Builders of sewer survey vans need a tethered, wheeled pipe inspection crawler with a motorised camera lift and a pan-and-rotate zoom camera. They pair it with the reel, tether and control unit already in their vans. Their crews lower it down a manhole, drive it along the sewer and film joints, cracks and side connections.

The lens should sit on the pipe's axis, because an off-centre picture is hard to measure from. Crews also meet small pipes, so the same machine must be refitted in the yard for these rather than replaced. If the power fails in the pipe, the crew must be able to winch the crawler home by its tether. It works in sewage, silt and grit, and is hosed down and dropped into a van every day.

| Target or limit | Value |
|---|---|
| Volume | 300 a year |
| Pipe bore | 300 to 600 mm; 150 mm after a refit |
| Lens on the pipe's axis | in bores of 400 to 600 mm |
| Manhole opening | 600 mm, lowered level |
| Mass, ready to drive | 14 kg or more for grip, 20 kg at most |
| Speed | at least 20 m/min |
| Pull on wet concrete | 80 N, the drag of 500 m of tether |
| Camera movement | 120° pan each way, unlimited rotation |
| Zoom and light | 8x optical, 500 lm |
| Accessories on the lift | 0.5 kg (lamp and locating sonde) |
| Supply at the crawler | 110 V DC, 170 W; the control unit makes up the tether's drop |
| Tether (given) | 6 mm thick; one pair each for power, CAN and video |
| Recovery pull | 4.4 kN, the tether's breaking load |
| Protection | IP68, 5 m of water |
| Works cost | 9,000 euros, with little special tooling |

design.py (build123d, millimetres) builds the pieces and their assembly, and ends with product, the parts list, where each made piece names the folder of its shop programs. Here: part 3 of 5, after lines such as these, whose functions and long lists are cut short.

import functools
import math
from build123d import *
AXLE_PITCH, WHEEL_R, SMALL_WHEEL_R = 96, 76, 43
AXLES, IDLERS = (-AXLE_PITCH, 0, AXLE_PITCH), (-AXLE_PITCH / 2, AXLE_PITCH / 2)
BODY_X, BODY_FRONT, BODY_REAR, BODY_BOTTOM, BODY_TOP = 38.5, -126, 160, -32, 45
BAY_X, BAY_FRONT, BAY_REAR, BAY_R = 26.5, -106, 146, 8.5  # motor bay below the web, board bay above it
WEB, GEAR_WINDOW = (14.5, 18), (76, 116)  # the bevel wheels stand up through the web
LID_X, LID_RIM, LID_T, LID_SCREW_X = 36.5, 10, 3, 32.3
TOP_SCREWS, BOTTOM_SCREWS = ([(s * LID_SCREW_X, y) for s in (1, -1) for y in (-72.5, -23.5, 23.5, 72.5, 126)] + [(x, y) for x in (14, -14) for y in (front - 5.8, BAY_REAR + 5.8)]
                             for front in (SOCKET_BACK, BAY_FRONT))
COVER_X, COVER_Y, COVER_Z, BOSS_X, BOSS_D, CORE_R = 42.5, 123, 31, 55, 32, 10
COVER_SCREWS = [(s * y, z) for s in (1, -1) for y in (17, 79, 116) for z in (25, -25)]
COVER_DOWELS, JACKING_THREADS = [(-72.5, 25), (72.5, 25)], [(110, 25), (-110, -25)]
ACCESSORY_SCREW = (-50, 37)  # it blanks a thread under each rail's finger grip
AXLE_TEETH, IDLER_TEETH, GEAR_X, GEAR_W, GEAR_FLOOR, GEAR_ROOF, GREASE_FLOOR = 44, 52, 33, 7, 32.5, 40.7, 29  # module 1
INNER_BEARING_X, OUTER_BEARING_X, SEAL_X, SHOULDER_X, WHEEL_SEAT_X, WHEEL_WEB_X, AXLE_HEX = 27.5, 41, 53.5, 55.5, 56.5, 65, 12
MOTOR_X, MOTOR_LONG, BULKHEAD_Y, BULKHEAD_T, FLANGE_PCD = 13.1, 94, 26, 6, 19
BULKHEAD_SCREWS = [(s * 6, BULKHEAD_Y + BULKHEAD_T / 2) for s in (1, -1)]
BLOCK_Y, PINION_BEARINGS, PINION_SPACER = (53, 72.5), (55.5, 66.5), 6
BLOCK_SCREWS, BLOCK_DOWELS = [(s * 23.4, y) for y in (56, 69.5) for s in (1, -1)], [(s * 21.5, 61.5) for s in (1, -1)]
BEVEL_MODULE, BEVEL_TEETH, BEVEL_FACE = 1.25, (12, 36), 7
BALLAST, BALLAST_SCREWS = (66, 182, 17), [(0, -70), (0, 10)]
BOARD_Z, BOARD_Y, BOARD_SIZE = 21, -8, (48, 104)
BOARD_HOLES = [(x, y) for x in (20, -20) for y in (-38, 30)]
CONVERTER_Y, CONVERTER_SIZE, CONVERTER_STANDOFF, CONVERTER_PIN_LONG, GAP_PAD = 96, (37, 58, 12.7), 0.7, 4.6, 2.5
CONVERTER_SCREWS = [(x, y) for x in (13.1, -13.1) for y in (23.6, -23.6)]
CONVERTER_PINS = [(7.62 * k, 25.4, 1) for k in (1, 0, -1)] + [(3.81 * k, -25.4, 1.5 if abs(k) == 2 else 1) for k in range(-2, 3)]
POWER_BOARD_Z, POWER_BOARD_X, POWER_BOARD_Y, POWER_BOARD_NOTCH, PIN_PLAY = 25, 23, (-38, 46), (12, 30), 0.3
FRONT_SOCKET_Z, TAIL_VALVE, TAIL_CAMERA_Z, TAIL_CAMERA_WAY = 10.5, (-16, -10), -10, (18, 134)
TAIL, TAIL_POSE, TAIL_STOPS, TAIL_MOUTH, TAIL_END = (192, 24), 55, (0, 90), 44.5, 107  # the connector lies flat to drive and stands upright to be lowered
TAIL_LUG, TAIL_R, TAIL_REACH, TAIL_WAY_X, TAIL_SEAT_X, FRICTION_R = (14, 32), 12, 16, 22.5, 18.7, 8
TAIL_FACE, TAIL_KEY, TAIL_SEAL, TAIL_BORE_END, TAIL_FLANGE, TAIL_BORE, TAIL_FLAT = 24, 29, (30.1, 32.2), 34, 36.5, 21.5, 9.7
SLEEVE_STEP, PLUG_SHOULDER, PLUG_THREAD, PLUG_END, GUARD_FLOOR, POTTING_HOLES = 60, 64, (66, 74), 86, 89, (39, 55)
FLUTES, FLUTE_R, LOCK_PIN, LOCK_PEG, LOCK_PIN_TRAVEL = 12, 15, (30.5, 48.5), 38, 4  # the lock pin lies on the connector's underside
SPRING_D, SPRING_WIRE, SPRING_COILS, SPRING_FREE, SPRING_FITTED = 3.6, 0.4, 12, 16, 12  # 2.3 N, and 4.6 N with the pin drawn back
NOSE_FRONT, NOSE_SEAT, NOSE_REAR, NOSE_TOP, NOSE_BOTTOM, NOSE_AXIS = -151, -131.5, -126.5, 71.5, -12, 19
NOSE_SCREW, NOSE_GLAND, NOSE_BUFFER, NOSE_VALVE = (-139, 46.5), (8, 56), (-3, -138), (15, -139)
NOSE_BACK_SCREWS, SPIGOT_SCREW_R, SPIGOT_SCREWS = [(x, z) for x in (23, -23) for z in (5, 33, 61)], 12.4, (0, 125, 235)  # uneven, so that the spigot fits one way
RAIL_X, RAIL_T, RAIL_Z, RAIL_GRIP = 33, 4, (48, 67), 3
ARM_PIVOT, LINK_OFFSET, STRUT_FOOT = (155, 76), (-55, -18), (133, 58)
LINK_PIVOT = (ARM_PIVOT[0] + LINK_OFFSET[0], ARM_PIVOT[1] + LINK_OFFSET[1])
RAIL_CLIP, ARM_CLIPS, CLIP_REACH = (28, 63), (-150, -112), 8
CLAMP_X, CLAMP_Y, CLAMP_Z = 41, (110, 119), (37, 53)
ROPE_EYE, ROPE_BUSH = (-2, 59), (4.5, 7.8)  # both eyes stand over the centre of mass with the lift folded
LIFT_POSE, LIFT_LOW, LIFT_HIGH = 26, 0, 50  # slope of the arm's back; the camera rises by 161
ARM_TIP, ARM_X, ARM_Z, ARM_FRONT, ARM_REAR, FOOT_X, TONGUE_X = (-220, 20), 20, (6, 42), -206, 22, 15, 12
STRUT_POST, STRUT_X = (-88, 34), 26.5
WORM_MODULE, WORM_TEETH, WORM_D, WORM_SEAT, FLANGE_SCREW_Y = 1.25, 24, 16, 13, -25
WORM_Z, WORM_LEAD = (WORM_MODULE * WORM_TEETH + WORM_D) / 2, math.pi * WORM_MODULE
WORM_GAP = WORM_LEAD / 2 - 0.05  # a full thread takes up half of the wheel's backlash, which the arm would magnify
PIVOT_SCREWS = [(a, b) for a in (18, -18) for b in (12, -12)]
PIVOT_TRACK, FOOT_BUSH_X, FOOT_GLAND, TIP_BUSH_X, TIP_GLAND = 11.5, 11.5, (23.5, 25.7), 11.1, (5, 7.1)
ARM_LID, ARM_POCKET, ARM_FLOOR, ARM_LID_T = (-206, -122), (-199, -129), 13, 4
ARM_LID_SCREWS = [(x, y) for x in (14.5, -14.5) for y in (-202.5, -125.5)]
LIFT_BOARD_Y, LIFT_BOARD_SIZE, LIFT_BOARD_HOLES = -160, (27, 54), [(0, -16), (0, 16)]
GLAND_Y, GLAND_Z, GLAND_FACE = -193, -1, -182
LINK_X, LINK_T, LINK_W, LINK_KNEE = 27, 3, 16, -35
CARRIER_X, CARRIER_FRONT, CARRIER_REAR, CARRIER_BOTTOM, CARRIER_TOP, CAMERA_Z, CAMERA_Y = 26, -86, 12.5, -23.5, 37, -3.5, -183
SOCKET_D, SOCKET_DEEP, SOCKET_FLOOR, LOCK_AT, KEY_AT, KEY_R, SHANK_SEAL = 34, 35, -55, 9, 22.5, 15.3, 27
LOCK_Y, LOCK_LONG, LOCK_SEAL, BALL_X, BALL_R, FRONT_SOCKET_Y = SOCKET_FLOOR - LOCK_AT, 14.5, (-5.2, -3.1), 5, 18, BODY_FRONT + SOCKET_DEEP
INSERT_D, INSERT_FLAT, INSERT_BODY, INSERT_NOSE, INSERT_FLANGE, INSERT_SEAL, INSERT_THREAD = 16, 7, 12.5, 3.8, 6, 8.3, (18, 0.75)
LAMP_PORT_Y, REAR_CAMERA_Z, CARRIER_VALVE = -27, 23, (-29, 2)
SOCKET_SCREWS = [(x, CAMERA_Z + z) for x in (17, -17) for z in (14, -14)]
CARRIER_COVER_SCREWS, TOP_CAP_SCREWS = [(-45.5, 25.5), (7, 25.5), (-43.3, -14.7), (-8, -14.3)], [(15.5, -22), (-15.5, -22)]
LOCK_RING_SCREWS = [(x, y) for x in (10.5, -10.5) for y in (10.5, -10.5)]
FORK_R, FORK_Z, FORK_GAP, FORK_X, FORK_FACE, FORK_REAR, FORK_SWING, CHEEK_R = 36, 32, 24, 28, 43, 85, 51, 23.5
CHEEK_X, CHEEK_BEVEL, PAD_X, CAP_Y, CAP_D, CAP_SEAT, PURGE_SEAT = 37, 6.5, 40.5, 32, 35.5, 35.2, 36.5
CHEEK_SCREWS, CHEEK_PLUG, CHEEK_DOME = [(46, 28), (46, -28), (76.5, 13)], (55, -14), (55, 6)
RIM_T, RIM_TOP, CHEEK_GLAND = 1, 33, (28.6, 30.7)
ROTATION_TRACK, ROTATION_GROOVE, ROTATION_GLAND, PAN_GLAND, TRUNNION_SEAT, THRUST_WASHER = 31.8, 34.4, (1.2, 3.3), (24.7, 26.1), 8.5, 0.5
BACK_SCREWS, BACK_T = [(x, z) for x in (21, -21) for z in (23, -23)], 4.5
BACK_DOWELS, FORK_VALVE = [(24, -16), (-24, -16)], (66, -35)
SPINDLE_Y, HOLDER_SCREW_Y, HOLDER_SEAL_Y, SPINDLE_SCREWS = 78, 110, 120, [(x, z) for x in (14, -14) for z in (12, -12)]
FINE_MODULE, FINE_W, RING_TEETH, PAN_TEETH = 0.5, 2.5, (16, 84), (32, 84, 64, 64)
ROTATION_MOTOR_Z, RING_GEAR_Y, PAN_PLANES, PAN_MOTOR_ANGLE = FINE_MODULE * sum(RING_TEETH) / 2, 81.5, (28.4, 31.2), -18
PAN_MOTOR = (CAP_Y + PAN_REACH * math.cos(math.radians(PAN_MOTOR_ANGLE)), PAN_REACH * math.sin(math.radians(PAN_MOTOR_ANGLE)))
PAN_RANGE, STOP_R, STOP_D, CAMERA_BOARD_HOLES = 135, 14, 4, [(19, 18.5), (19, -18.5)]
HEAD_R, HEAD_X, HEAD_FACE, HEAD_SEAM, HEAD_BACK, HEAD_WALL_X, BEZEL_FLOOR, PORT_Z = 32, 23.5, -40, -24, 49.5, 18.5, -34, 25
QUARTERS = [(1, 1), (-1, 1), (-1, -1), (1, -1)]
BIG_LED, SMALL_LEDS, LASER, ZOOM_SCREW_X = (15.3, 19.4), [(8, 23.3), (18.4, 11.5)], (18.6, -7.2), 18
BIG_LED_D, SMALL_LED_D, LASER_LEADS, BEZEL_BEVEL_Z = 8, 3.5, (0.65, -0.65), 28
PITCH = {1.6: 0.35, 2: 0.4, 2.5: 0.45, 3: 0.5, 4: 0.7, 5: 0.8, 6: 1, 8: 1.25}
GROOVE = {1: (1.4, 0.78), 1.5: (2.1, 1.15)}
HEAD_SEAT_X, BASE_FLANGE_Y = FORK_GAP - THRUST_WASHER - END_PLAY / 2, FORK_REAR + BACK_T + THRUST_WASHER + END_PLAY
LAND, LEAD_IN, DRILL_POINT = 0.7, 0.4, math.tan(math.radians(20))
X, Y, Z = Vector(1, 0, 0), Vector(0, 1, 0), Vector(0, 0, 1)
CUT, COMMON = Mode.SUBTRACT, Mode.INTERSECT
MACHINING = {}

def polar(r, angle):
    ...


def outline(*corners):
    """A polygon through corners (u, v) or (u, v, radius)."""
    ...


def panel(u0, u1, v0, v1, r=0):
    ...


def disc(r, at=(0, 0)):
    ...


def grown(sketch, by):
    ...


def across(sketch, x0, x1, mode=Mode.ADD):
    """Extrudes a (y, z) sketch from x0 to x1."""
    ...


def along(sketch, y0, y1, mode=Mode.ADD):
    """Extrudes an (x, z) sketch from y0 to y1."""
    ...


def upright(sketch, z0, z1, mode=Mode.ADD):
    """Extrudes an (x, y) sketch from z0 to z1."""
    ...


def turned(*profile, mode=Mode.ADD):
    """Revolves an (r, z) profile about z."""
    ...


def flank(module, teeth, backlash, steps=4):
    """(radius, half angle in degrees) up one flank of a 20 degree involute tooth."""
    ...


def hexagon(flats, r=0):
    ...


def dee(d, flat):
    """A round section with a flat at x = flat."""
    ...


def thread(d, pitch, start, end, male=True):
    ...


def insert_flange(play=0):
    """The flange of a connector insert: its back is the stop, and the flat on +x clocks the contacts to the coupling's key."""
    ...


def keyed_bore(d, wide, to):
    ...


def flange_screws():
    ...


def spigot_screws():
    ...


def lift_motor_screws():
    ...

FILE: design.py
def make_cord(line, cord):
    """An O-ring along the edge of a sketch."""
    path = line.face().outer_wire()
    with BuildPart() as ring:
        if len(path.edges()) > 1:
            sweep(Plane(path @ 0, x_dir=Z, z_dir=path % 0) * disc(cord / 2), path)
        else:
            with Locations(path.edge().arc_center):
                Torus(path.edge().radius, cord / 2)
    return ring.part


def make_shaft_seal():
    """Two sprung lips back to back on a steel ring that supports them, greased between: one holds the fill in, the other the sewage out."""
    half = [(11, 2.9), (10.7, 3.5), (10.2, 3.5), (10.2, 1), (8.9, 1), (8.8, 1.6), (9.6, 2.4), (9, 3.2), (8.4, 3.2), (7.5, 2.3), (8.1, 0.8)]
    with BuildPart() as seal:
        turned(*[(r, 3.5 + z) for r, z in half], *[(r, 3.5 - z) for r, z in half[::-1]])
    return seal.part


def make_flanged_bush(bore, outside, flange, long):
    with BuildPart() as bush:
        turned((bore / 2, 0), (flange / 2, 0), (flange / 2, 1), (outside / 2, 1), (outside / 2, long), (bore / 2, long))
    return bush.part


def make_key(wide, long, form="A"):
    r = wide / 2
    with BuildPart() as key:
        across(outline((-r, 0, r), (r, 0, r), (r, long, r * (form == "A")), (-r, long, r * (form == "A"))), 0, wide)
    return key.part


def make_circlip(groove_d, back, lug):
    r = groove_d / 2
    with BuildPart() as clip:
        shape = (disc(r + 0.8 * back, (0, 0.2 * back)) + (panel(-4.2, 4.2, -r - lug, 0) & disc(r + lug))) - disc(r) - panel(-1.2, 1.2, -2 * r - lug, 0)
        upright(shape - [disc(0.7, polar(r + lug / 2, -90 + s * math.degrees(2.7 / (r + lug / 2)))) for s in (1, -1)], 0, 1)
    return clip.part


def make_dome_nut():
    with BuildPart() as nut:
        upright(hexagon(8), 0, 4)
        turned((0, 4), (3.8, 4), (3.8, 10, 3.7), (0, 10))
        upright(disc(2.5), 0, 6, CUT)
    return nut.part


def make_shoulder_screw():
    with BuildPart() as screw:
        turned((0, -9.5), (2, -9.5), (2.5, -9), (2.5, -2.4), (1.93, -2.4), (1.93, 0), (3, 0), (3, 10), (5, 10), (5, 14), (4.5, 14.5), (0, 14.5))
        upright(hexagon(3), 12, 14.5, CUT)
    return screw.part


def bevel_gear(teeth, mate, phase, hub):
    """A straight bevel gear below its cone's apex, which is the origin."""
    cone, reach = math.atan2(teeth, mate), BEVEL_MODULE * math.hypot(teeth, mate) / 2
    sin, cos, toe = math.sin(cone), math.cos(cone), 1 - BEVEL_FACE / reach
    side = flank(BEVEL_MODULE, teeth / cos, 0.16)
    side = [(side[0][0] - 0.4, side[0][1]), *side]
    on_back_cone = lambda u, v: Vector(u * cos, v, u * sin - reach / cos)
    heel = [on_back_cone(*polar(r, -a)) for r, a in side] + [on_back_cone(*polar(r, a)) for r, a in side[::-1]]
    root = on_back_cone(side[1][0], 0)
    with BuildPart() as gear:
        turned(*hub(root.X * 1.005), (root.X * 1.005, root.Z * 1.005), (root.X * (toe - 0.005), root.Z * (toe - 0.005)), (0, root.Z * (toe - 0.005)))
        tooth = Solid.make_loft([Wire.make_polygon(heel), Wire.make_polygon([p * toe for p in heel])], True)
        add([Rot(0, 0, 360 * (k + phase) / teeth) * tooth for k in range(teeth)])
    return gear.part


def make_bevel_pinion():
    end, shoulder, journal = PINION_BEARINGS[0] - 0.3 - AXLE_PITCH, BLOCK_Y[1] - AXLE_PITCH, 5.005  # a k6 seat
    with BuildPart() as pinion:
        add(bevel_gear(*BEVEL_TEETH, 0, lambda r: [(0, end), (4.7, end), (journal, end + 0.3), (journal, shoulder), (r, shoulder)]))
        upright(dee(6.1, 2.53), end, shoulder + 0.5, CUT)
    return pinion.part


def worm_gap(z):
    """The gap that the worm's thread sweeps out of its wheel in the plane z."""
    worm_r, wheel_r, slope = WORM_D / 2, WORM_MODULE * WORM_TEETH / 2, math.tan(math.radians(20))
    tip, twist, sides = math.sqrt((worm_r + 1.2 * WORM_MODULE) ** 2 - z * z), WORM_LEAD / (2 * math.pi), []
    for s in (1, -1):
        side = []
        for u in (tip + (6.4 - tip) * k / 4 for k in range(5)):
            r = math.hypot(u, z)
            on_thread = s * ((WORM_LEAD - WORM_GAP + 0.06) / 2 - (r - worm_r) * slope) + twist * math.atan2(z, u)
            contact = (u - worm_r) / (s * slope * u / r + twist * z / r**2)
            side += [Vector(WORM_Z - tip - 0.1, on_thread, z)] * (not side)
            side.append(Vector(WORM_Z - u, contact, z).rotate(Axis.Z, math.degrees((on_thread - contact) / wheel_r)))
        sides += [*side, side[-1] + X][::s]
    return Wire.make_polygon(sides)


def make_worm_wheel():
    """Throated, so that it bears on the worm along a line: 425 MPa at 9 N m and 550 when its clutch slips, where DIN 3996 allows this bronze 830."""
    r = WORM_D / 2 - WORM_MODULE
    with BuildPart() as wheel:
        upright(disc(16.7), -5, 5)
        Torus(WORM_Z, r, mode=CUT)
        gap = Solid.make_loft([worm_gap(z) for z in (-5.2, -2.6, 0, 2.6, 5.2)])
        for k in range(WORM_TEETH):
            add(Rot(0, 0, 360 * (k + 0.5) / WORM_TEETH) * gap, mode=CUT)
        upright(disc(10), -11.4, 11.4)
        upright(disc(7), -12, 12, CUT)
    return wheel.part


def make_bevel_wheel():
    back = MOTOR_X - INNER_BEARING_X
    with BuildPart() as wheel:
        add(bevel_gear(*BEVEL_TEETH[::-1], 0.5, lambda r: [(0, back), (7.5, back), (7.5, back + 2), (r, back + 2)]))
        upright(disc(9), back + 3, back + 12)
        upright(keyed_bore(10, 3, 6.4), back, 0, CUT)
    return wheel.part


def motor_case(d, long, gearbox, pilot, shaft, screws, size, deep):
    """A round case behind its mounting face z = 0, with a seam where gearbox and motor meet."""
    r = d / 2
    with BuildPart() as case:
        turned((0, -long), (r - 0.5, -long), (r, 0.5 - long), (r, -gearbox - 0.3), (r - 0.3, -gearbox), (r, 0.3 - gearbox), (r, 0), (pilot / 2, 0), (pilot / 2, 1.5),
               (shaft / 2 + 0.02, 1.5), (shaft / 2 + 0.02, -4), (0, -4))
        upright(Sketch() + [disc(size / 2, at) for at in screws], -deep, 0, CUT)
    return case.part


def output_shaft(d, long, end, flat_from):
    with BuildPart() as shaft:
        upright(disc(d / 2), -4, flat_from)
        upright(end, flat_from, long)
    return shaft.part


def make_lift_motor_shaft():
    with BuildPart() as shaft:
        upright(disc(3), -4, 11.5)
        across(disc(1, (0, FLANGE_SCREW_Y + 33)), -4, 4, CUT)
    return shaft.part


def make_clutch():
    with BuildPart() as case:
        turned((6.02, -20), (12.5, -20), (13, -19.5), (13, 0), (5.99, 0), (5.99, 1.5), (3.02, 1.5), (3.02, -7), (6.02, -7))
        upright(disc(1.25, flange_screws()[0]), 0, 1.5)
    return case.part


def make_clutch_shaft():
    with BuildPart() as shaft:
        turned((0, -20), (6, -20), (6, -7), (3, -7), (3, 2), (0, 2))
        upright(dee(6, 2.5), 2, 19)
        upright(dee(8.04, 3.02), -20, -9.5, CUT)
    return shaft.part


def make_strut_rod():
    with BuildPart() as rod:
        across(disc(5) + panel(-3, 3, 0, 10), -2.5, 2.5)
        upright(disc(2), 10, 58)
        across(disc(3.03), -3, 3, CUT)
    return rod.part


def make_strut_tube():
    with BuildPart() as tube:
        across(disc(5) + panel(-3.5, 3.5, -9, 0), -2.5, 2.5)
        turned((2.02, -74), (6, -74, 1.5), (6, -9, 1.5), (0, -9), (0, -20), (2.02, -20))
        across(disc(3.03), -3, 3, CUT)
    return tube.part


def make_rope_terminal():
    with BuildPart() as terminal:
        across(disc(7) + panel(-3.5, 3.5, 0, 10), 0, 3)
        add(Pos(1.5, 0, 0) * turned((0, 9.5), (5, 9.5, 1), (5, 35, 2), (0, 35), mode=Mode.PRIVATE))
        across(disc(4.05), 0, 3, CUT)
    return terminal.part


def contacts(r):
    return Sketch() + [disc(r, polar(3.5, 60 * k)) for k in range(6)]


def insert_body(s, long):
    """The insulator, from its face at z = 0 in the direction s."""
    r, (wide, deep) = INSERT_BODY / 2, GROOVE[1]
    upright(disc(r - 0.02), 0, s * long)
    upright(insert_flange(-0.02), s * INSERT_NOSE, s * INSERT_FLANGE)
    upright(disc(r) - disc(r - deep), s * (INSERT_SEAL - wide / 2), s * (INSERT_SEAL + wide / 2), CUT)


def make_socket_insert():
    with BuildPart() as insert:
        insert_body(-1, 12)
        upright(contacts(0.55), -5, 0, CUT)
        chamfer([edge for edge in insert.edges().group_by(Axis.Z)[-1] if edge.is_closed], 0.4)
    return insert.part


def make_plug_insert():
    with BuildPart() as insert:
        insert_body(1, 10)
        upright(contacts(0.5), -4.5, 0)
    return insert.part


def make_gland():
    with BuildPart() as gland:
        turned((0, -5), (4, -5), (4, 0), (4.8, 0), (4.8, 14, 2), (0, 14))
        for z in (0, 5.5):
            upright(hexagon(11), z, z + 3 + z / 3)
        upright(disc(2.55), -5, 14, CUT)
    return gland.part


def make_grommet():
    with BuildPart() as grommet:
        turned((2.9, -10), (5.45, -10), (5.45, 0), (6.5, 0), (6.5, 2, 0.8), (2.9, 2))
    return grommet.part


def make_cable_clip():
    with BuildPart() as clip:
        upright(disc(3, (0, 3)) + panel(0, CLIP_REACH + 3.5, 0, 1) - disc(2.45, (0, 3)), -3.5, 3.5)
        along(disc(1.6, (CLIP_REACH, 0)), 0, 1, CUT)
    return clip.part


def make_tie_mount():
    with BuildPart() as mount:
        upright(panel(-4.5, 4.5, -4.5, 4.5, 1), 0, 0.8)
        across(panel(-3, 3, 0.8, 3) - panel(-1.6, 1.6, 0.8, 2.1), -1.5, 1.5)
    return mount.part


def make_valve():
    with BuildPart() as valve:
        turned((0, -6), (2.5, -6), (2.5, 0), (0.6, 0), (0.6, 1.5), (0, 1.5))
    return valve.part


def brick_outline():
    wide, long, _ = CONVERTER_SIZE
    return panel(-wide / 2, wide / 2, -long / 2, long / 2, 1.5)


def make_converter():
    """It stands on its board at z = 0, with its baseplate on top."""
    z = CONVERTER_STANDOFF
    with BuildPart() as brick:
        upright(brick_outline(), z, z + CONVERTER_SIZE[2])
        upright(Sketch() + [disc(2.5, at) for at in CONVERTER_SCREWS], 0, z)
        upright(Sketch() + [disc(d / 2, at) for *at, d in CONVERTER_PINS], z - CONVERTER_PIN_LONG, z)
        upright(Sketch() + [disc(1.65, at) for at in CONVERTER_SCREWS], 0, z + CONVERTER_SIZE[2], CUT)
    return brick.part


def make_gap_pad():
    """Drawn at its free thickness; the top cover squeezes it by a fifth."""
    with BuildPart() as pad:
        upright(brick_outline() - [disc(3.5, at) for at in CONVERTER_SCREWS], 0, GAP_PAD)
    return pad.part


def make_rear_camera():
    with BuildPart() as camera:
        turned((0, -18), (5, -18), (5, -10), (5.98, -10), (5.98, 0), (4.2, 0), (3.2, -1), (0, -0.4))
    return camera.part


def make_zoom_module():
    with BuildPart() as module:
        along(panel(-14.5, 14.5, -17.5, 17.5, 3), 0, 48)
        along(disc(12.4), -8, 0)
        along(Sketch() + [disc(1, (0, z)) for z in (15.3, -15.3)], 0, 4.6, CUT)
    return module.part


def make_slip_ring():
    with BuildPart() as stator:
        turned((3.01, 0), (5.73, 0), (6.23, 0.5), (6.23, 17.5), (0, 17.5), (0, 12), (3.01, 12))
    return stator.part


def make_led_optic():
    r = BIG_LED_D / 2 - 0.03
    with BuildPart() as optic:
        turned((2.5, 0), (r, 0), (r, 4.4), (0, 4.4), (0, 2.8), (2.5, 2.8))
    return optic.part


def make_laser():
    with BuildPart() as laser:
        upright(disc(1.65), 0, 3.6)
        upright(Sketch() + [disc(0.2, (0, y)) for y in LASER_LEADS], -1.8, 0)
    return laser.part


# ================================================================ Places
def aim(at, axis, toward=X, teeth=0):
    """A place with its z on the axis and its x toward something; a gear of so many teeth turns a gap that way."""
    return Plane(at, x_dir=toward, z_dir=axis).location * Rot(0, 0, 180 / teeth if teeth else 0)


def pair(frame, x, y, z):
    """A left and a right place that look outward."""
    return [frame * aim((s * x, y, z), s * X, Y) for s in (1, -1)]


def pairs(frame, x, spots):
    return [at for y, z in spots for at in pair(frame, x, y, z)]


def on_axles(x):
    return pairs(TRACTOR, x, [(y, 0) for y in AXLES])


def on_idlers(x):
    return pairs(TRACTOR, x, [(y, 0) for y in IDLERS])


def on_motors(y, toward=None):
    return [TRACTOR * aim((s * MOTOR_X, y, 0), Y, toward or s * X) for s in (1, -1)]


def on_face(y, x=0, z=0):
    return CAMERA * aim((x, y, z), -Y)


def point(frame, x=0, y=0, z=0):
    return [round(v, 4) for v in (frame * Pos(x, y, z)).position]


def way(frame, x, y, z):
    return [round(v, 6) for v in (frame * Pos(x, y, z)).position - frame.position]


TRACTOR = Pos(0, 0, WHEEL_R)
SWIVEL = TRACTOR * Pos(0, *TAIL) * Rot(TAIL_POSE - 90, 0, 0)
ARM = TRACTOR * Pos(0, *ARM_PIVOT) * Rot(-LIFT_POSE, 0, 0)
CARRIER = Pos((ARM * Pos(0, *ARM_TIP)).position)
CAMERA = CARRIER * Pos(0, CAMERA_Y, CAMERA_Z)
PIVOT, WORM, SPINDLE = ARM * aim((0, 0, 0), X, Z), ARM * aim((0, 0, WORM_Z), Y, -Z), CAMERA * aim((0, 0, 0), Y, Z)
MAIN_BOARD, LIFT_BOARD = TRACTOR * Pos(0, BOARD_Y, BOARD_Z), ARM * Pos(0, LIFT_BOARD_Y, ARM_FLOOR + 3)
CAMERA_BOARD = CAMERA * aim((FORK_X + 0.8, CAP_Y, 0), X, Y)
SPIGOT = TRACTOR * aim((0, 0, FRONT_SOCKET_Z), Y, Z)

COUPLINGS = [SWIVEL * aim((0, 0, TAIL_FACE), -Z), TRACTOR * aim((0, FRONT_SOCKET_Y, FRONT_SOCKET_Z), -Y), CARRIER * aim((0, SOCKET_FLOOR, CAMERA_Z), -Y)]  # the sockets are on the supply's side
LAMP_PORT = CARRIER * Pos(0, LAMP_PORT_Y, CARRIER_TOP - 0.2)
INSERT_SEATS = [*(at * Rot(180, 0, 0) for at in COUPLINGS), *COUPLINGS[1:], LAMP_PORT]  # of swivel, nose, camera, chassis, carrier and lamp port
POWER_BOARD = TRACTOR * Pos(0, CONVERTER_Y, POWER_BOARD_Z)
BASEPLATE = POWER_BOARD * Pos(0, 0, 1.6 + CONVERTER_STANDOFF + CONVERTER_SIZE[2])
SOCKETS = [CARRIER * Pos(0, SOCKET_FLOOR, CAMERA_Z), TRACTOR * Pos(0, FRONT_SOCKET_Y, FRONT_SOCKET_Z)]
VALVES = [TRACTOR * aim((TAIL_VALVE[0], BODY_REAR, TAIL_VALVE[1]), Y), CARRIER * aim((-CARRIER_X, *CARRIER_VALVE), -X, Y - 2 * Z), TRACTOR * Pos(*NOSE_VALVE, NOSE_TOP),
          CAMERA * aim((0, *FORK_VALVE), -Z)]
SLEEVES = pair(TRACTOR, TAIL_SEAT_X - 12.5, *TAIL)
TERMINALS = [TRACTOR * aim((s * (RAIL_X + RAIL_T + ROPE_BUSH[0]), *ROPE_EYE), lie, s * X) for s, lie in ((1, 2 * Z + Y), (-1, Y))]
CLIPS = [TRACTOR * aim((RAIL_X, *RAIL_CLIP), Y, -Z), *(ARM * aim((0, y, ARM_Z[0]), -Y, -X) for y in ARM_CLIPS)]
STRUT_TOP, STRUT_BOTTOM = (ARM * Pos(0, *STRUT_POST)).position, (TRACTOR * Pos(0, *STRUT_FOOT)).position
STRUT_WAY = (STRUT_TOP - STRUT_BOTTOM).normalized()
BALL_Z = math.sqrt(BALL_R**2 - BALL_X**2)
BALL_ROWS = [(SOCKETS[0], BALL_Z), (SOCKETS[0], BALL_Z + 6), (SOCKETS[1], BALL_Z)]
LOCKS = [at * Pos(0, -LOCK_AT, z + 3 + LOCK_LONG) for at, z in BALL_ROWS[1:]]
TO_PAN_MOTOR = Vector(0, *polar(1, PAN_MOTOR_ANGLE))
MICRO_MOTORS = [CAMERA * aim((0, SPINDLE_Y, ROTATION_MOTOR_Z), Y), CAMERA * aim((2.5 - FORK_X, *PAN_MOTOR), -X, Z)]
PINIONS = [CAMERA * aim((0, SPINDLE_Y, ROTATION_MOTOR_Z), Y, -Z, RING_TEETH[0]), CAMERA * aim((2.5 - FORK_X, *PAN_MOTOR), -X, -TO_PAN_MOTOR, PAN_TEETH[0])]
CLUTCH_WHEEL = CAMERA * aim((-PAN_PLANES[0], CAP_Y, 0), -X, TO_PAN_MOTOR)

# Copies in pairs count left, right, left, right from the front.
PLACES = {
    "Chassis": [TRACTOR],
    "Side cover": [TRACTOR, TRACTOR * Rot(0, 0, 180)],
    "Side cover O-ring": pair(TRACTOR, BODY_X, 0, 0),
    "Side cover screw": pairs(TRACTOR, COVER_X, COVER_SCREWS),
    "Cover dowel": pairs(TRACTOR, COVER_X - 8.2, COVER_DOWELS),
    "Accessory screw": pair(TRACTOR, BODY_X, *ACCESSORY_SCREW),
    "Top cover": [TRACTOR * Pos(0, 0, BODY_TOP - LID_T)],
    "Bottom cover": [TRACTOR * Pos(0, 0, BODY_BOTTOM)],
    "Top cover O-ring": [TRACTOR * Pos(0, 0, BODY_TOP - LID_T)],
    "Bottom cover O-ring": [TRACTOR * aim((0, 0, BODY_BOTTOM + LID_T), -Z, -X)],
    "Top cover screw": [TRACTOR * Pos(*at, BODY_TOP) for at in TOP_SCREWS],
    "Bottom cover screw": [TRACTOR * aim((*at, BODY_BOTTOM), -Z) for at in BOTTOM_SCREWS],
    "Ballast boss": [TRACTOR * Pos(*at, BODY_BOTTOM) for at in BALLAST_SCREWS],
    "Ballast": [TRACTOR * Pos(0, 0, BODY_BOTTOM)],
    "Ballast screw, thread lock": [TRACTOR * aim((*at, BODY_BOTTOM - BALLAST[2] + 6), -Z) for at in BALLAST_SCREWS],
    "Axle": on_axles(0)[:4],
    "Drive axle": on_axles(0)[4:],
    "Axle gear": on_axles(GEAR_X + 0.05),
    "Axle shim": on_axles(GEAR_FLOOR + 0.02),
    "Idler gear": [at * Rot(0, 0, 180 / IDLER_TEETH) for at in on_idlers(GEAR_X + 0.1)],
    "Idler bush": on_idlers(GEAR_FLOOR + 0.1),
    "Idler pin": on_idlers(0),
    "Chassis bearing": on_axles(INNER_BEARING_X),
    "Cover bearing": on_axles(OUTER_BEARING_X),
    "Axle seal": on_axles(SEAL_X - 7),
    "Hub": on_axles(0)[:2] + on_axles(0)[4:],
    "Tyre": on_axles(0)[:2] + on_axles(0)[4:],
    "Small hub": on_axles(0)[2:4],
    "Small tyre": on_axles(0)[2:4],
    "Wheel key": [at * Pos(3.5, 0, 0) for at in on_axles(WHEEL_SEAT_X)],
    "Wheel shim": on_axles(SHOULDER_X),
    "Wheel washer": on_axles(WHEEL_WEB_X),
    "Wheel screw, thread lock": on_axles(WHEEL_WEB_X + 3.6),
    "Bevel wheel": [TRACTOR * aim((s * MOTOR_X, AXLE_PITCH, 0), -s * X, Y) for s in (1, -1)],
    "Bevel key": [at * Pos(3.2, 0, 0) for at in on_axles(16.3)[4:]],
    "Bevel circlip": on_axles(14.45)[4:],
    "Bevel pinion": on_motors(AXLE_PITCH),
    "Pinion block": [TRACTOR],
    "Pinion bearing": on_motors(PINION_BEARINGS[1]),
    "Pinion tail bearing": on_motors(PINION_BEARINGS[0]),
    "Pinion spacer": on_motors(PINION_BEARINGS[1] - PINION_SPACER),
    "Block screw, thread lock": [TRACTOR * Pos(*at, WEB[1]) for at in BLOCK_SCREWS],
    "Block dowel": [TRACTOR * Pos(*at, WEB[0] - 4.5) for at in BLOCK_DOWELS],
    "Bulkhead": [TRACTOR * Pos(0, BULKHEAD_Y + BULKHEAD_T / 2, 0)],
    "Bulkhead screw, thread lock": [TRACTOR * Pos(*at, WEB[1]) for at in BULKHEAD_SCREWS],
    "Drive motor": on_motors(BULKHEAD_Y, -X),
    "Drive motor shaft": on_motors(BULKHEAD_Y),
    "Release clutch": on_motors(BLOCK_Y[0], -X),
    "Release clutch shaft": on_motors(BLOCK_Y[0]),
    "Motor screw, thread lock": [at * Pos(*hole, 0) for at in on_motors(BULKHEAD_Y + BULKHEAD_T, -X) for hole in flange_screws()],
    "Power board": [POWER_BOARD],
    "Power board spacer": [POWER_BOARD * Pos(*at, WEB[1] - POWER_BOARD_Z) for at in CONVERTER_SCREWS],
    "Converter": [POWER_BOARD * Pos(0, 0, 1.6)],
    "Converter screw, thread lock": [BASEPLATE * Pos(*at, 0) for at in CONVERTER_SCREWS],
    "Gap pad": [BASEPLATE],
    "Main board": [MAIN_BOARD],
    "Main board spacer": [MAIN_BOARD * Pos(*at, WEB[1] - BOARD_Z) for at in BOARD_HOLES],
    "Main board screw": [MAIN_BOARD * Pos(*at, 1.6) for at in BOARD_HOLES],
    "Socket insert": [*COUPLINGS, LAMP_PORT],
    "Plug insert": COUPLINGS,
    "Insert O-ring": [at * Pos(0, 0, -INSERT_SEAL) for at in INSERT_SEATS],
    "Insert nut": INSERT_SEATS,
    "Lug plug": pair(TRACTOR, TAIL_LUG[1] + 2.2, *TAIL),
    "Lug plug O-ring": pair(TRACTOR, TAIL_LUG[1], *TAIL),
    "Slotted plug": VALVES,
    "Slotted plug O-ring": [at * Pos(0, 0, GROOVE[1][1] / 2 - 5) for at in VALVES],
    "Fill valve": [at * Pos(0, 0, -5.2) for at in VALVES],
    "Wire way plug": [TRACTOR * aim((TAIL_WAY_X, TAIL[0] + TAIL_R - 0.3, TAIL[1]), Y), ARM * aim((0, ARM_TIP[0] - 12.3, ARM_TIP[1]), -Y)],
    "Hinge sleeve": SLEEVES,
    "Hinge O-ring": [at * Pos(0, 0, 5.2) for at in SLEEVES],
    "Tail swivel": [SWIVEL],
    "Tether plug": [SWIVEL],
    "Tether potting": [SWIVEL],
    "Tether grommet": [SWIVEL * Pos(0, 0, PLUG_END)],
    "Tether sleeve": [SWIVEL],
    "Guard nut": [SWIVEL],
    "Sleeve lock pin": [SWIVEL * Pos(0, FLUTE_R, 0)],
    "Lock pin peg": [SWIVEL * aim((0, FLUTE_R - 1.6, LOCK_PEG), Y)],
    "Lock pin spring": [SWIVEL * Pos(0, FLUTE_R, LOCK_PIN[0] - SPRING_FITTED)],
    "Tether O-ring": [SWIVEL * Pos(0, 0, sum(TAIL_SEAL) / 2)],
    "Tail friction ring": pair(TRACTOR, TAIL_LUG[0], *TAIL),
    "Nose spigot": [SPIGOT],
    "Nose spigot screw, thread lock": [SPIGOT * aim((*at, NOSE_SEAT), -Z) for at in spigot_screws()],
    "Spigot root O-ring": [SPIGOT * Pos(0, 0, NOSE_REAR - 1)],
    "Spigot O-ring": [SPIGOT * Pos(0, 0, FRONT_SOCKET_Y - SHANK_SEAL)],
    "Nose": [TRACTOR],
    "Nose back": [TRACTOR],
    "Nose O-ring": [TRACTOR * aim((0, NOSE_SEAT, 0), Y, -X)],
    "Nose back screw": [TRACTOR * aim((x, NOSE_REAR, z), Y) for x, z in NOSE_BACK_SCREWS],
    "Nose buffer": [TRACTOR * aim((*NOSE_BUFFER, NOSE_TOP - 3), -Z)],
    "Cable gland": [TRACTOR * aim((NOSE_GLAND[0], NOSE_REAR, NOSE_GLAND[1]), Y), ARM * aim((0, GLAND_FACE, GLAND_Z), Y)],
    "Cable clip": CLIPS,
    "Clip screw": [at * aim((CLIP_REACH, 1, 0), Y) for at in CLIPS],
    "Tie mount": [*(TRACTOR * aim((BAY_X, y, 33.5), -X, Z) for y in (114, 76)), ARM * aim((14, -188, 32), -X, Z), CARRIER * aim((17, -12, 0), X, -Z),
                  CAMERA * aim((6, BEZEL_FLOOR + 55, 0), Y, Z)],
    "Left rail": [TRACTOR * Pos(RAIL_X, 0, 0)],
    "Right rail": [TRACTOR * Pos(-RAIL_X, 0, 0)],
    "Cup washer": pair(TRACTOR, RAIL_X + RAIL_T, *NOSE_SCREW),
    "Nose screw, thread lock": pair(TRACTOR, RAIL_X + RAIL_T + 4, *NOSE_SCREW),
    "Rail clamp": [TRACTOR * Pos(0, sum(CLAMP_Y) / 2, 0) * Rot(0, 0, turn) for turn in (0, 180)],
    "Clamp screw, thread lock": pairs(TRACTOR, CLAMP_X, [(y, z) for y in CLAMP_Y for z in CLAMP_Z]),
    "Rope terminal": TERMINALS,
    "Rope bush": pair(TRACTOR, RAIL_X + RAIL_T, *ROPE_EYE),
    "Rope screw, thread lock": pair(TRACTOR, -RAIL_X, *ROPE_EYE)[::-1],
    "Rope washer": pair(TRACTOR, RAIL_X + RAIL_T + ROPE_BUSH[1], *ROPE_EYE),
    "Rope nut": pair(TRACTOR, RAIL_X + RAIL_T + ROPE_BUSH[1] + 1, *ROPE_EYE),
    "Arm": [ARM],
    "Arm lid": [ARM * Pos(0, 0, ARM_Z[1] - ARM_LID_T)],
    "Arm lid O-ring": [ARM * Pos(0, 0, ARM_Z[1] - ARM_LID_T)],
    "Arm lid screw": [ARM * Pos(*at, ARM_Z[1]) for at in ARM_LID_SCREWS],
    "Gland block": [ARM * Pos(0, GLAND_Y, 0)],
    "Gland block O-ring": [ARM * Pos(0, GLAND_Y, ARM_Z[0])],
    "Gland block screw": [ARM * aim((x, GLAND_Y, GLAND_Z - 1.5), -Z) for x in (9, -9)],
    "Pivot cover": pair(ARM, 0, 0, 0),
    "Pivot cover O-ring": pair(ARM, FOOT_X, 0, 0),
    "Pivot cover screw": pairs(ARM, FOOT_X + 3, PIVOT_SCREWS),
    "Pivot bush": pair(ARM, FOOT_BUSH_X, 0, 0),
    "Pivot shaft": [PIVOT],
    "Pivot shaft O-ring": pair(ARM, sum(FOOT_GLAND) / 2, 0, 0),
    "Worm wheel": [PIVOT],
    "Lift slip clutch": [PIVOT * Pos(0, 0, -10)],
    "Worm": [WORM],
    "Worm bearing": [WORM * Pos(0, 0, z) for z in (-WORM_SEAT - 6, WORM_SEAT)],
    "Worm pin": [WORM * aim((-4, 0, FLANGE_SCREW_Y), X, Y)],
    "Worm plug": [WORM],
    "Motor flange": [WORM],
    "Motor flange screw": [ARM * Pos(0, FLANGE_SCREW_Y, ARM_Z[1])],
    "Lift motor": [WORM * Pos(0, 0, -33)],
    "Lift motor shaft": [WORM * Pos(0, 0, -33)],
    "Lift motor screw, thread lock": [WORM * Pos(*at, -30) for at in lift_motor_screws()],
    "Lift board": [LIFT_BOARD],
    "Lift board screw": [LIFT_BOARD * Pos(*at, 1.6) for at in LIFT_BOARD_HOLES],
    "Link": [TRACTOR * Pos(x, *LINK_PIVOT) * Rot(-LIFT_POSE, 0, 0) for x in (LINK_X, -LINK_X - LINK_T)],
    "Link bush": pair(TRACTOR, LINK_X - 1, *LINK_PIVOT) + pair(CARRIER, LINK_X - 1, *LINK_OFFSET),
    "Link bar": pair(TRACTOR, 0, *LINK_PIVOT)[:1],
    "Link bar screw, thread lock": pair(TRACTOR, RAIL_X + RAIL_T, *LINK_PIVOT),
    "Link pin": pair(CARRIER, 0, *LINK_OFFSET),
    "Link pin screw, thread lock": pair(CARRIER, LINK_X + LINK_T + 3.5, *LINK_OFFSET),
    "Gas strut tube": [aim(STRUT_TOP + X * x, STRUT_WAY) for x in (STRUT_X, -STRUT_X)],
    "Gas strut rod": [aim(STRUT_BOTTOM + X * x, STRUT_WAY) for x in (STRUT_X, -STRUT_X)],
    "Strut spacer": pair(ARM, ARM_X, *STRUT_POST) + pair(TRACTOR, RAIL_X - 3.9, *STRUT_FOOT),
    "Strut screw, thread lock": pair(ARM, ARM_X, *STRUT_POST) + pair(TRACTOR, -RAIL_X, *STRUT_FOOT)[::-1],
    "Strut nut": pair(TRACTOR, RAIL_X + RAIL_T, *STRUT_FOOT),
    "Carrier": [CARRIER],
    "Carrier cover": [CARRIER * Pos(CARRIER_X - 2, 0, 0)],
    "Carrier O-ring": pair(CARRIER, CARRIER_X - 2, 0, 0)[:1],
    "Carrier cover screw": pairs(CARRIER, CARRIER_X + 0.5, CARRIER_COVER_SCREWS)[::2],
    "Carrier bush": pair(ARM, -TIP_BUSH_X - 1, *ARM_TIP)[::-1],
    "Carrier pivot O-ring": pair(ARM, sum(TIP_GLAND) / 2, *ARM_TIP),
    "Carrier sleeve": pair(CARRIER, 0, 0, 0)[:1],
    "Carrier pin": pair(CARRIER, 0, 0, 0)[1:],
    "Carrier pin screw": pair(CARRIER, CARRIER_X + 0.4, 0, 0)[1:],
    "Top cap": [CARRIER * Pos(0, 0, CARRIER_TOP)],
    "Top cap O-ring": [CARRIER * aim((0, LAMP_PORT_Y, CARRIER_TOP), -Z)],
    "Top cap screw": [CARRIER * Pos(*at, CARRIER_TOP + 7) for at in TOP_CAP_SCREWS],
    "Rear camera": [CARRIER * aim((0, CARRIER_REAR, REAR_CAMERA_Z), Y), TRACTOR * aim((0, BODY_REAR, TAIL_CAMERA_Z), Y)],  # the one in the tail serves while the lift is folded or off
    "Socket plate": [CARRIER * Pos(0, CARRIER_FRONT, CAMERA_Z)],
    "Socket plate screw": [CARRIER * aim((x, CARRIER_FRONT - 4, z), -Y) for x, z in SOCKET_SCREWS],
    "Camera key": [at * Pos(0, -KEY_AT, KEY_R) for at in SOCKETS],
    "Lock screw": LOCKS,
    "Lock O-ring": [at * Pos(0, 0, sum(LOCK_SEAL) / 2) for at in LOCKS],
    "Lock ring": [CARRIER * Pos(0, LOCK_Y, CARRIER_TOP - 1.2)],
    "Lock ring screw": [CARRIER * Pos(x, LOCK_Y + y, CARRIER_TOP + 0.8) for x, y in LOCK_RING_SCREWS],
    "Lock ball": [at * Pos(x, -LOCK_AT, z) for at, z in BALL_ROWS for x in (BALL_X, -BALL_X)],
    "Camera base": [SPINDLE],
    "Base O-ring": [SPINDLE * Pos(0, 0, SOCKET_FLOOR - CAMERA_Y - SHANK_SEAL)],
    "Rotation O-ring": [SPINDLE * Pos(0, 0, FORK_REAR + sum(ROTATION_GLAND) / 2)],
    "Fork washer": [SPINDLE * Pos(0, 0, BASE_FLANGE_Y - THRUST_WASHER)],  # it narrows the gap ahead of the seal against grit
    "Insert holder": [SPINDLE],
    "Holder O-ring": [SPINDLE * Pos(0, 0, HOLDER_SEAL_Y)],
    "Holder screw": [SPINDLE * aim((-16.4, 0, HOLDER_SCREW_Y), -X, Y)],
    "Slip ring": [SPINDLE * Pos(0, 0, 90)],
    "Slip ring rotor": [SPINDLE * Pos(0, 0, 82)],
    "Rotor sleeve": [SPINDLE * Pos(0, 0, 82.5)],
    "Ring gear": [SPINDLE * Pos(0, 0, RING_GEAR_Y)],
    "Rotation slip clutch": [SPINDLE * Pos(0, 0, RING_GEAR_Y)],
    "Rotation bearing": [SPINDLE * Pos(0, 0, z) for z in (RING_GEAR_Y, 96)],
    "Spindle": [SPINDLE],
    "Spindle circlip": [SPINDLE * Pos(0, 0, 101.05)],
    "Spindle screw, thread lock": [CAMERA * aim((x, SPINDLE_Y + 2.5, z), Y) for x, z in SPINDLE_SCREWS],
    "Camera motor": MICRO_MOTORS,
    "Camera motor shaft": PINIONS,
    "Camera motor screw, thread lock": [at * Pos(x, 0, 2.3) for at in MICRO_MOTORS for x in (4.5, -4.5)],
    "Rotation pinion": [PINIONS[0] * Pos(0, 0, RING_GEAR_Y - SPINDLE_Y)],
    "Pan pinion": [PINIONS[1] * Pos(0, 0, PAN_PLANES[0] - FORK_X + 2.5)],
    "Fork": [CAMERA],
    "Fork back": [CAMERA * Pos(0, FORK_REAR, 0)],
    "Fork back O-ring": [CAMERA * aim((0, FORK_REAR, 0), Y, -X)],
    "Fork back screw": [CAMERA * aim((x, FORK_REAR + BACK_T, z), Y) for x, z in BACK_SCREWS],
    "Fork back dowel": [CAMERA * aim((x, FORK_REAR - 3.8, z), Y) for x, z in BACK_DOWELS],
    "Purge screw": [CAMERA * aim((PURGE_SEAT + 2, *CHEEK_PLUG), X, Y - Z)],
    "Purge O-ring": pair(CAMERA, PURGE_SEAT, *CHEEK_PLUG)[:1],
    "Left cheek": [CAMERA],
    "Right cheek": [CAMERA],
    "Cheek O-ring": pair(CAMERA, sum(CHEEK_GLAND) / 2, 0, 0),
    "Cheek screw": pairs(CAMERA, FORK_X + 3, CHEEK_SCREWS),
    "Clutch cap": pair(CAMERA, CAP_SEAT, CAP_Y, 0),
    "Clutch cap O-ring": pair(CAMERA, -CAP_SEAT, CAP_Y, 0)[::-1],
    "Clutch cap screw": pair(CAMERA, CAP_SEAT + 2.8, CAP_Y, 0),
    "Cap post O-ring": pair(CAMERA, CAP_SEAT + 0.29, CAP_Y, 0),
    "Cap post": pair(CAMERA, FORK_X, CAP_Y, 0),
    "Clutch gear": [CAMERA * aim((0, CAP_Y, 0), -X, Y, PAN_TEETH[2])],
    "Clutch wheel": [CLUTCH_WHEEL],
    "Pan slip clutch": [CLUTCH_WHEEL],
    "Pan gear": pair(CAMERA, PAN_PLANES[1], 0, 0)[1:],
    "Pan bearing": pair(CAMERA, FORK_X - 1, 0, 0),
    "Pan stop pin": pair(CAMERA, 0, STOP_R, 0)[:1],
    "Stop pin O-ring": pair(CAMERA, FORK_X - 2.4, STOP_R, 0)[:1],
    "Camera board": [CAMERA_BOARD],
    "Camera board spacer": [CAMERA_BOARD * Pos(*at, -0.8) for at in CAMERA_BOARD_HOLES],
    "Camera board screw": [CAMERA_BOARD * Pos(*at, 1) for at in CAMERA_BOARD_HOLES],
    "Wire trunnion": pair(CAMERA, 0, 0, 0)[:1],
    "Gear trunnion": pair(CAMERA, 0, 0, 0)[1:],
    "Trunnion O-ring": pair(CAMERA, sum(PAN_GLAND) / 2, 0, 0),
    "Head washer": pair(CAMERA, HEAD_SEAT_X, 0, 0),
    "Head shell": [CAMERA],
    "Bezel": [CAMERA],
    "Bezel O-ring": [on_face(HEAD_SEAM)],
    "Bezel screw": [on_face(HEAD_FACE + 4, 0, z) for z in (PORT_Z, -PORT_Z)],
    "Window": [on_face(HEAD_FACE + 4)],
    "Window O-ring": [on_face(HEAD_FACE + 4)],
    "Lens ring": [on_face(HEAD_FACE + 2)],
    "Pane": [on_face(HEAD_FACE + 0.75) * Rot(180 * (b < 0), 180 * (a < 0), 0) for a, b in QUARTERS],
    "LED optic": [on_face(BEZEL_FLOOR - 0.05, a * BIG_LED[0], b * BIG_LED[1]) for a, b in QUARTERS],
    "Flood lens": [on_face(BEZEL_FLOOR - 2.05, a * x, b * z) for a, b in QUARTERS for x, z in SMALL_LEDS],
    "Laser": [on_face(BEZEL_FLOOR, x, LASER[1]) for x in (LASER[0], -LASER[0])],
    "LED board": [on_face(BEZEL_FLOOR + 1)],
    "Zoom bracket": [CAMERA * Pos(0, BEZEL_FLOOR, 0)],
    "Zoom bracket screw": [CAMERA * aim((x, BEZEL_FLOOR + 7, 0), Y) for x in (ZOOM_SCREW_X, -ZOOM_SCREW_X)],
    "Zoom module": [CAMERA * Pos(0, BEZEL_FLOOR + 7, 0)],
    "Zoom module screw": [on_face(BEZEL_FLOOR + 5, 0, z) for z in (15.3, -15.3)],
}
PLACES |= {f"{name} inner ring": places for name, places in PLACES.items() if name.endswith("bearing")}
SHAPES = {}


def copies(name, shape):
    SHAPES[name] = shape
    return [at * shape for at in PLACES[name]]


def every(*names):
    return [f"{name}-{k + 1}" for name in names for k in range(len(PLACES[name]))]


def nth(k, *names):
    return [f"{name}-{k}" for name in names]


# ================================================================ Materials and bought units
STEEL, GEAR_STEEL, SHAFT_STEEL = ("stainless steel 316", "stainless steel"), ("case-hardening steel 16MnCr5", "blackened steel"), ("alloy steel 42CrMo4", "blackened steel")
AXLE_STEEL = ("stainless steel 420", "stainless steel")
SPRING_STEEL = ("stainless steel 304", "stainless steel")
ALUMINIUM, HARD_ALUMINIUM, BLACK_ALUMINIUM = ("aluminium 6061-T6", "aluminium"), ("aluminium 7075-T6", "aluminium"), ("aluminium 6061-T6", "black anodised aluminium")
BRONZE, BRASS, PLATED_BRASS, LAMINATE = ("phosphor bronze", "phosphor bronze"), ("brass C360", "brass"), ("brass C360", "chrome"), ("FR4", "green plastic")
RUBBER, NITRILE, ACETAL, ACRYLIC = ("rubber NR", "black rubber"), ("rubber NBR", "black rubber"), ("acetal (POM)", "black plastic"), ("acrylic", "clear")
NYLON, POLYMER, INSULATOR = ("PA6", "white plastic"), ("acetal (POM)", "dark grey plastic"), ("PBT-GF30 V0", "black plastic")
DRIVE_MOTOR = "planetary gear motor 26 mm, 24 V 60 W, 20:1, 284 rpm, 1.2 N m, with Hall encoder"
CLUTCH = "electromagnetic tooth clutch 26 mm, 24 V 3 W, 4 N m"
LIFT_MOTOR = "planetary gear motor 22 mm, 12 V 10 W, 231:1, 24 rpm, 1 N m, with encoder"
MICRO_MOTOR = "micro gear motor 12 mm, 12 V 1.5 W, 500:1, 30 rpm, 0.15 N m, with magnetic encoder"
STRUT = "gas spring 4/12, stroke 30, length 108, 80 N, eyes"  # the pair balances the lift, and its full length is the upper stop
WORM_BEARING = "angular contact ball bearing 719/8 AC, 8 x 19 x 6"  # a pair face to face, set by the worm plug; each takes the thrust one way
SLIP_RING = "capsule slip ring 12.5 mm, eight gold ways, 2 A"


def made(name, material, finish):
    threads = [t for t in MACHINING.get(id(SHAPES[name]), {}).get("threads", []) if t["male"] or t["d"] >= 8 or name == "Fork" and t["d"] == 3]
    return {"folder": name.lower().replace(" ", "_"), "material": material, "finish": finish} | ({"threads": threads} if threads else {})


def bought(name, grams, material="stainless steel 304", finish=None, **more):
    return {"bought": name, "grams": grams, "material": material, "finish": finish or material, **more}


def standard(name):
    return {"bought": name, "material": "stainless steel 316", "finish": "stainless steel"}


def o_ring(bore, cord):
    return {"bought": f"ORING {bore:g}x{cord:g}", "material": "rubber NBR", "finish": "black rubber"}


def face_ring(opening, cord):
    return cord_ring(grown(opening, LAND + GROOVE[cord][0] / 2), cord)


def cord_ring(line, cord, stretch=1):
    length = line.face().outer_wire().length / stretch
    return bought(f"O-ring {length / math.pi - cord:.0f} x {cord:g}, NBR 70", round(length * cord**2 / 1000, 2), *NITRILE)


def face_threads(spots, size, deep):
    return [thread(size, PITCH[size], (*at, 0), (*at, -deep), False) for at in spots]


# ================================================================ Bodies and joints
SIDES = {"left": (1, 1), "right": (2, -1)}  # number of the side's first copy, and its sign in x


def axle_copy(k):
    return f"Axle-{k}" if k <= 4 else f"Drive axle-{k - 4}"


def wheel_copies(k):
    return nth(k - 2, "Small hub", "Small tyre") if k in (3, 4) else nth(k if k < 3 else k - 2, "Hub", "Tyre")


def hinge(name, on, moves, at, axis=X, **more):
    return {"name": name, "type": "hinge", "on": on, "moves": moves, "at": list(at), "axis": list(axis), **more}


def couple(follows, drive, ratio, *between):
    return {"follows": follows, "drive": drive, "ratio": ratio, "between": list(between)}

def mechanism():
    """Bodies, joints, couples and loops."""
    bodies = {
        "chassis": ["Chassis-1"],
        "tail": nth(1, "Tail swivel", "Tether plug", "Tether potting", "Tether grommet", "Tether sleeve", "Guard nut", "Lock pin spring", "Socket insert", "Plug insert", "Insert O-ring", "Insert nut",
                    "Tether O-ring") + every("Tail friction ring"),
        "lock pin": every("Sleeve lock pin", "Lock pin peg"),
        "arm": every("Arm", "Arm lid", "Arm lid O-ring", "Arm lid screw", "Gland block", "Gland block O-ring", "Gland block screw", "Pivot cover", "Pivot cover O-ring", "Pivot cover screw",
                     "Pivot bush", "Pivot shaft O-ring", "Carrier bush", "Carrier pivot O-ring", "Worm bearing", "Worm plug", "Motor flange", "Motor flange screw", "Lift motor",
                     "Lift motor screw, thread lock", "Lift board", "Lift board screw") + nth(1, "Strut spacer", "Strut screw, thread lock")
               + nth(2, "Strut spacer", "Strut screw, thread lock", "Cable gland", "Wire way plug", "Cable clip", "Clip screw") + nth(3, "Tie mount", "Cable clip", "Clip screw"),
        "worm": every("Worm", "Worm pin", "Worm bearing inner ring", "Lift motor shaft"),
        "carrier": every("Carrier", "Carrier cover", "Carrier O-ring", "Carrier cover screw", "Carrier sleeve", "Carrier pin", "Carrier pin screw", "Top cap", "Top cap O-ring", "Top cap screw",
                         "Socket plate", "Socket plate screw", "Lock ring", "Lock ring screw", "Link pin", "Link pin screw, thread lock", "Camera base", "Base O-ring", "Fork washer",
                         "Insert holder", "Holder O-ring", "Holder screw", "Slip ring", "Ring gear", "Rotation slip clutch", "Rotation bearing")
                   + every("Lock ball")[:4] + nth(1, "Rear camera", "Camera key", "Lock screw", "Lock O-ring") + nth(2, "Fill valve", "Slotted plug", "Slotted plug O-ring")
                   + nth(3, "Socket insert", "Plug insert") + nth(4, "Socket insert", "Tie mount") + [copy for k in (3, 5, 6) for copy in nth(k, "Insert O-ring", "Insert nut")],
        "fork": every("Fork", "Fork back", "Fork back O-ring", "Fork back screw", "Spindle", "Spindle circlip", "Spindle screw, thread lock", "Rotation bearing inner ring", "Slip ring rotor",
                      "Camera motor", "Camera motor screw, thread lock", "Left cheek", "Right cheek", "Cheek O-ring", "Cheek screw", "Clutch cap", "Clutch cap O-ring", "Clutch cap screw",
                      "Cap post", "Cap post O-ring", "Pan bearing", "Pan stop pin", "Stop pin O-ring", "Camera board", "Camera board spacer", "Camera board screw", "Fork back dowel", "Rotor sleeve",
                      "Purge screw", "Purge O-ring", "Rotation O-ring", "Trunnion O-ring") + nth(4, "Fill valve", "Slotted plug", "Slotted plug O-ring"),
        "rotation pinion": nth(1, "Rotation pinion", "Camera motor shaft"),
        "pan pinion": ["Pan pinion-1", "Camera motor shaft-2"],
        "pan clutch": every("Clutch gear", "Clutch wheel", "Pan slip clutch"),
        "head": every("Head shell", "Bezel", "Bezel O-ring", "Bezel screw", "Window", "Window O-ring", "Lens ring", "Pane", "LED optic", "Flood lens", "Laser", "LED board", "Zoom bracket",
                      "Zoom bracket screw", "Zoom module", "Zoom module screw", "Wire trunnion", "Gear trunnion", "Head washer", "Pan gear", "Pan bearing inner ring")
                + ["Tie mount-5"],
    }
    joints = [
        hinge("lift", "chassis", "arm", point(ARM), -X, range=[LIFT_LOW - LIFT_POSE, LIFT_HIGH - LIFT_POSE]),  # after its clutch has slipped it finds its zero on the nose buffer
        hinge("worm", "arm", "worm", point(WORM), way(ARM, 0, 1, 0)),
        hinge("carrier pivot", "arm", "carrier", point(CARRIER)),
        hinge("rotation", "carrier", "fork", point(CAMERA, 0, 91), Y),  # the gravity sensor on the camera board tells it which way is up
        hinge("rotation pinion", "fork", "rotation pinion", point(PINIONS[0]), Y),
        hinge("pan", "fork", "head", point(CAMERA), range=[-PAN_RANGE, PAN_RANGE]),
        hinge("pan clutch", "fork", "pan clutch", point(CLUTCH_WHEEL)),
        hinge("pan pinion", "fork", "pan pinion", point(PINIONS[1])),
        hinge("tether hinge", "chassis", "tail", point(SWIVEL), range=[at - TAIL_POSE for at in TAIL_STOPS], holds_by=["Tail friction ring-1", "Chassis-1"],
              after={"lift": LIFT_LOW - LIFT_POSE}),  # it stands upright behind the folded lift
        hinge("sleeve lock", "tail", "lock pin", point(SWIVEL, 0, FLUTE_R, LOCK_PEG), way(SWIVEL, 0, 0, -1), range=[0, LOCK_PIN_TRAVEL]) | {"type": "slide"},
    ]
    couples = [
        couple("worm", "lift", WORM_TEETH, "Worm-1", "Worm wheel-1"),
        couple("rotation pinion", "rotation", RING_TEETH[1] / RING_TEETH[0], "Rotation pinion-1", "Ring gear-1"),
        couple("pan clutch", "pan", -PAN_TEETH[3] / PAN_TEETH[2], "Clutch gear-1", "Pan gear-1"),
        couple("pan pinion", "pan clutch", -PAN_TEETH[1] / PAN_TEETH[0], "Pan pinion-1", "Clutch wheel-1"),
    ]
    loops = []
    for side, (n, s) in SIDES.items():
        axle = {n: f"{side} front axle", n + 2: f"{side} middle axle", n + 4: f"{side} drive"}
        for k, name in axle.items():
            bodies[name] = [axle_copy(k), *wheel_copies(k), *nth(k, "Axle gear", "Axle shim", "Chassis bearing inner ring", "Cover bearing inner ring", "Wheel shim", "Wheel key", "Wheel washer", "Wheel screw, thread lock")]
            joints.append(hinge(name, "chassis", name, point(PLACES["Axle gear"][k - 1])))
        bodies[f"{side} drive"] += nth(n, "Bevel wheel", "Bevel key", "Bevel circlip")
        for k, name in ((n + 2, f"{side} rear idler"), (n, f"{side} front idler")):
            bodies[name] = nth(k, "Idler gear", "Idler bush")
            joints.append(hinge(name, "chassis", name, point(PLACES["Idler gear"][k - 1])))
            couples += [couple(name, axle[k + 2], -AXLE_TEETH / IDLER_TEETH, f"Idler gear-{k}", f"Axle gear-{k + 2}"),
                        couple(axle[k], name, -IDLER_TEETH / AXLE_TEETH, f"Axle gear-{k}", f"Idler gear-{k}")]
        motor, link, rod, tube, eye = (f"{side} {name}" for name in ("motor", "link", "strut rod", "strut tube", "rope eye"))
        # Motor and clutch shafts are one body, as with the clutch engaged; without current it lets the wheels run free
        bodies |= {motor: nth(n, "Release clutch shaft", "Drive motor shaft", "Bevel pinion", "Pinion bearing inner ring", "Pinion spacer", "Pinion tail bearing inner ring"), link: nth(n, "Link", "Link bush") + nth(n + 2, "Link bush"),
                   rod: nth(n, "Gas strut rod"), tube: nth(n, "Gas strut tube"), eye: nth(n, "Rope terminal")}
        joints += [hinge(motor, "chassis", motor, point(PLACES["Release clutch"][n - 1]), Y), hinge(link, "chassis", link, point(TRACTOR, s * LINK_X, *LINK_PIVOT)),
                   hinge(rod, "chassis", rod, STRUT_BOTTOM + X * s * STRUT_X), hinge(tube, rod, tube, STRUT_TOP + X * s * STRUT_X, STRUT_WAY) | {"type": "slide"},
                   hinge(eye, "chassis", eye, point(TERMINALS[n - 1]), slack=True)]
        couples.append(couple(motor, f"{side} drive", s * BEVEL_TEETH[1] / BEVEL_TEETH[0], f"Bevel pinion-{n}", f"Bevel wheel-{n}"))
        loops += [{"between": [link, "carrier"], "at": point(CARRIER, s * LINK_X, *LINK_OFFSET), "axis": [1, 0, 0]},
                  {"between": [tube, "arm"], "at": list(STRUT_TOP + X * s * STRUT_X), "axis": [1, 0, 0]}]
    return {"bodies": bodies, "joints": joints, "couples": couples, "loops": loops}
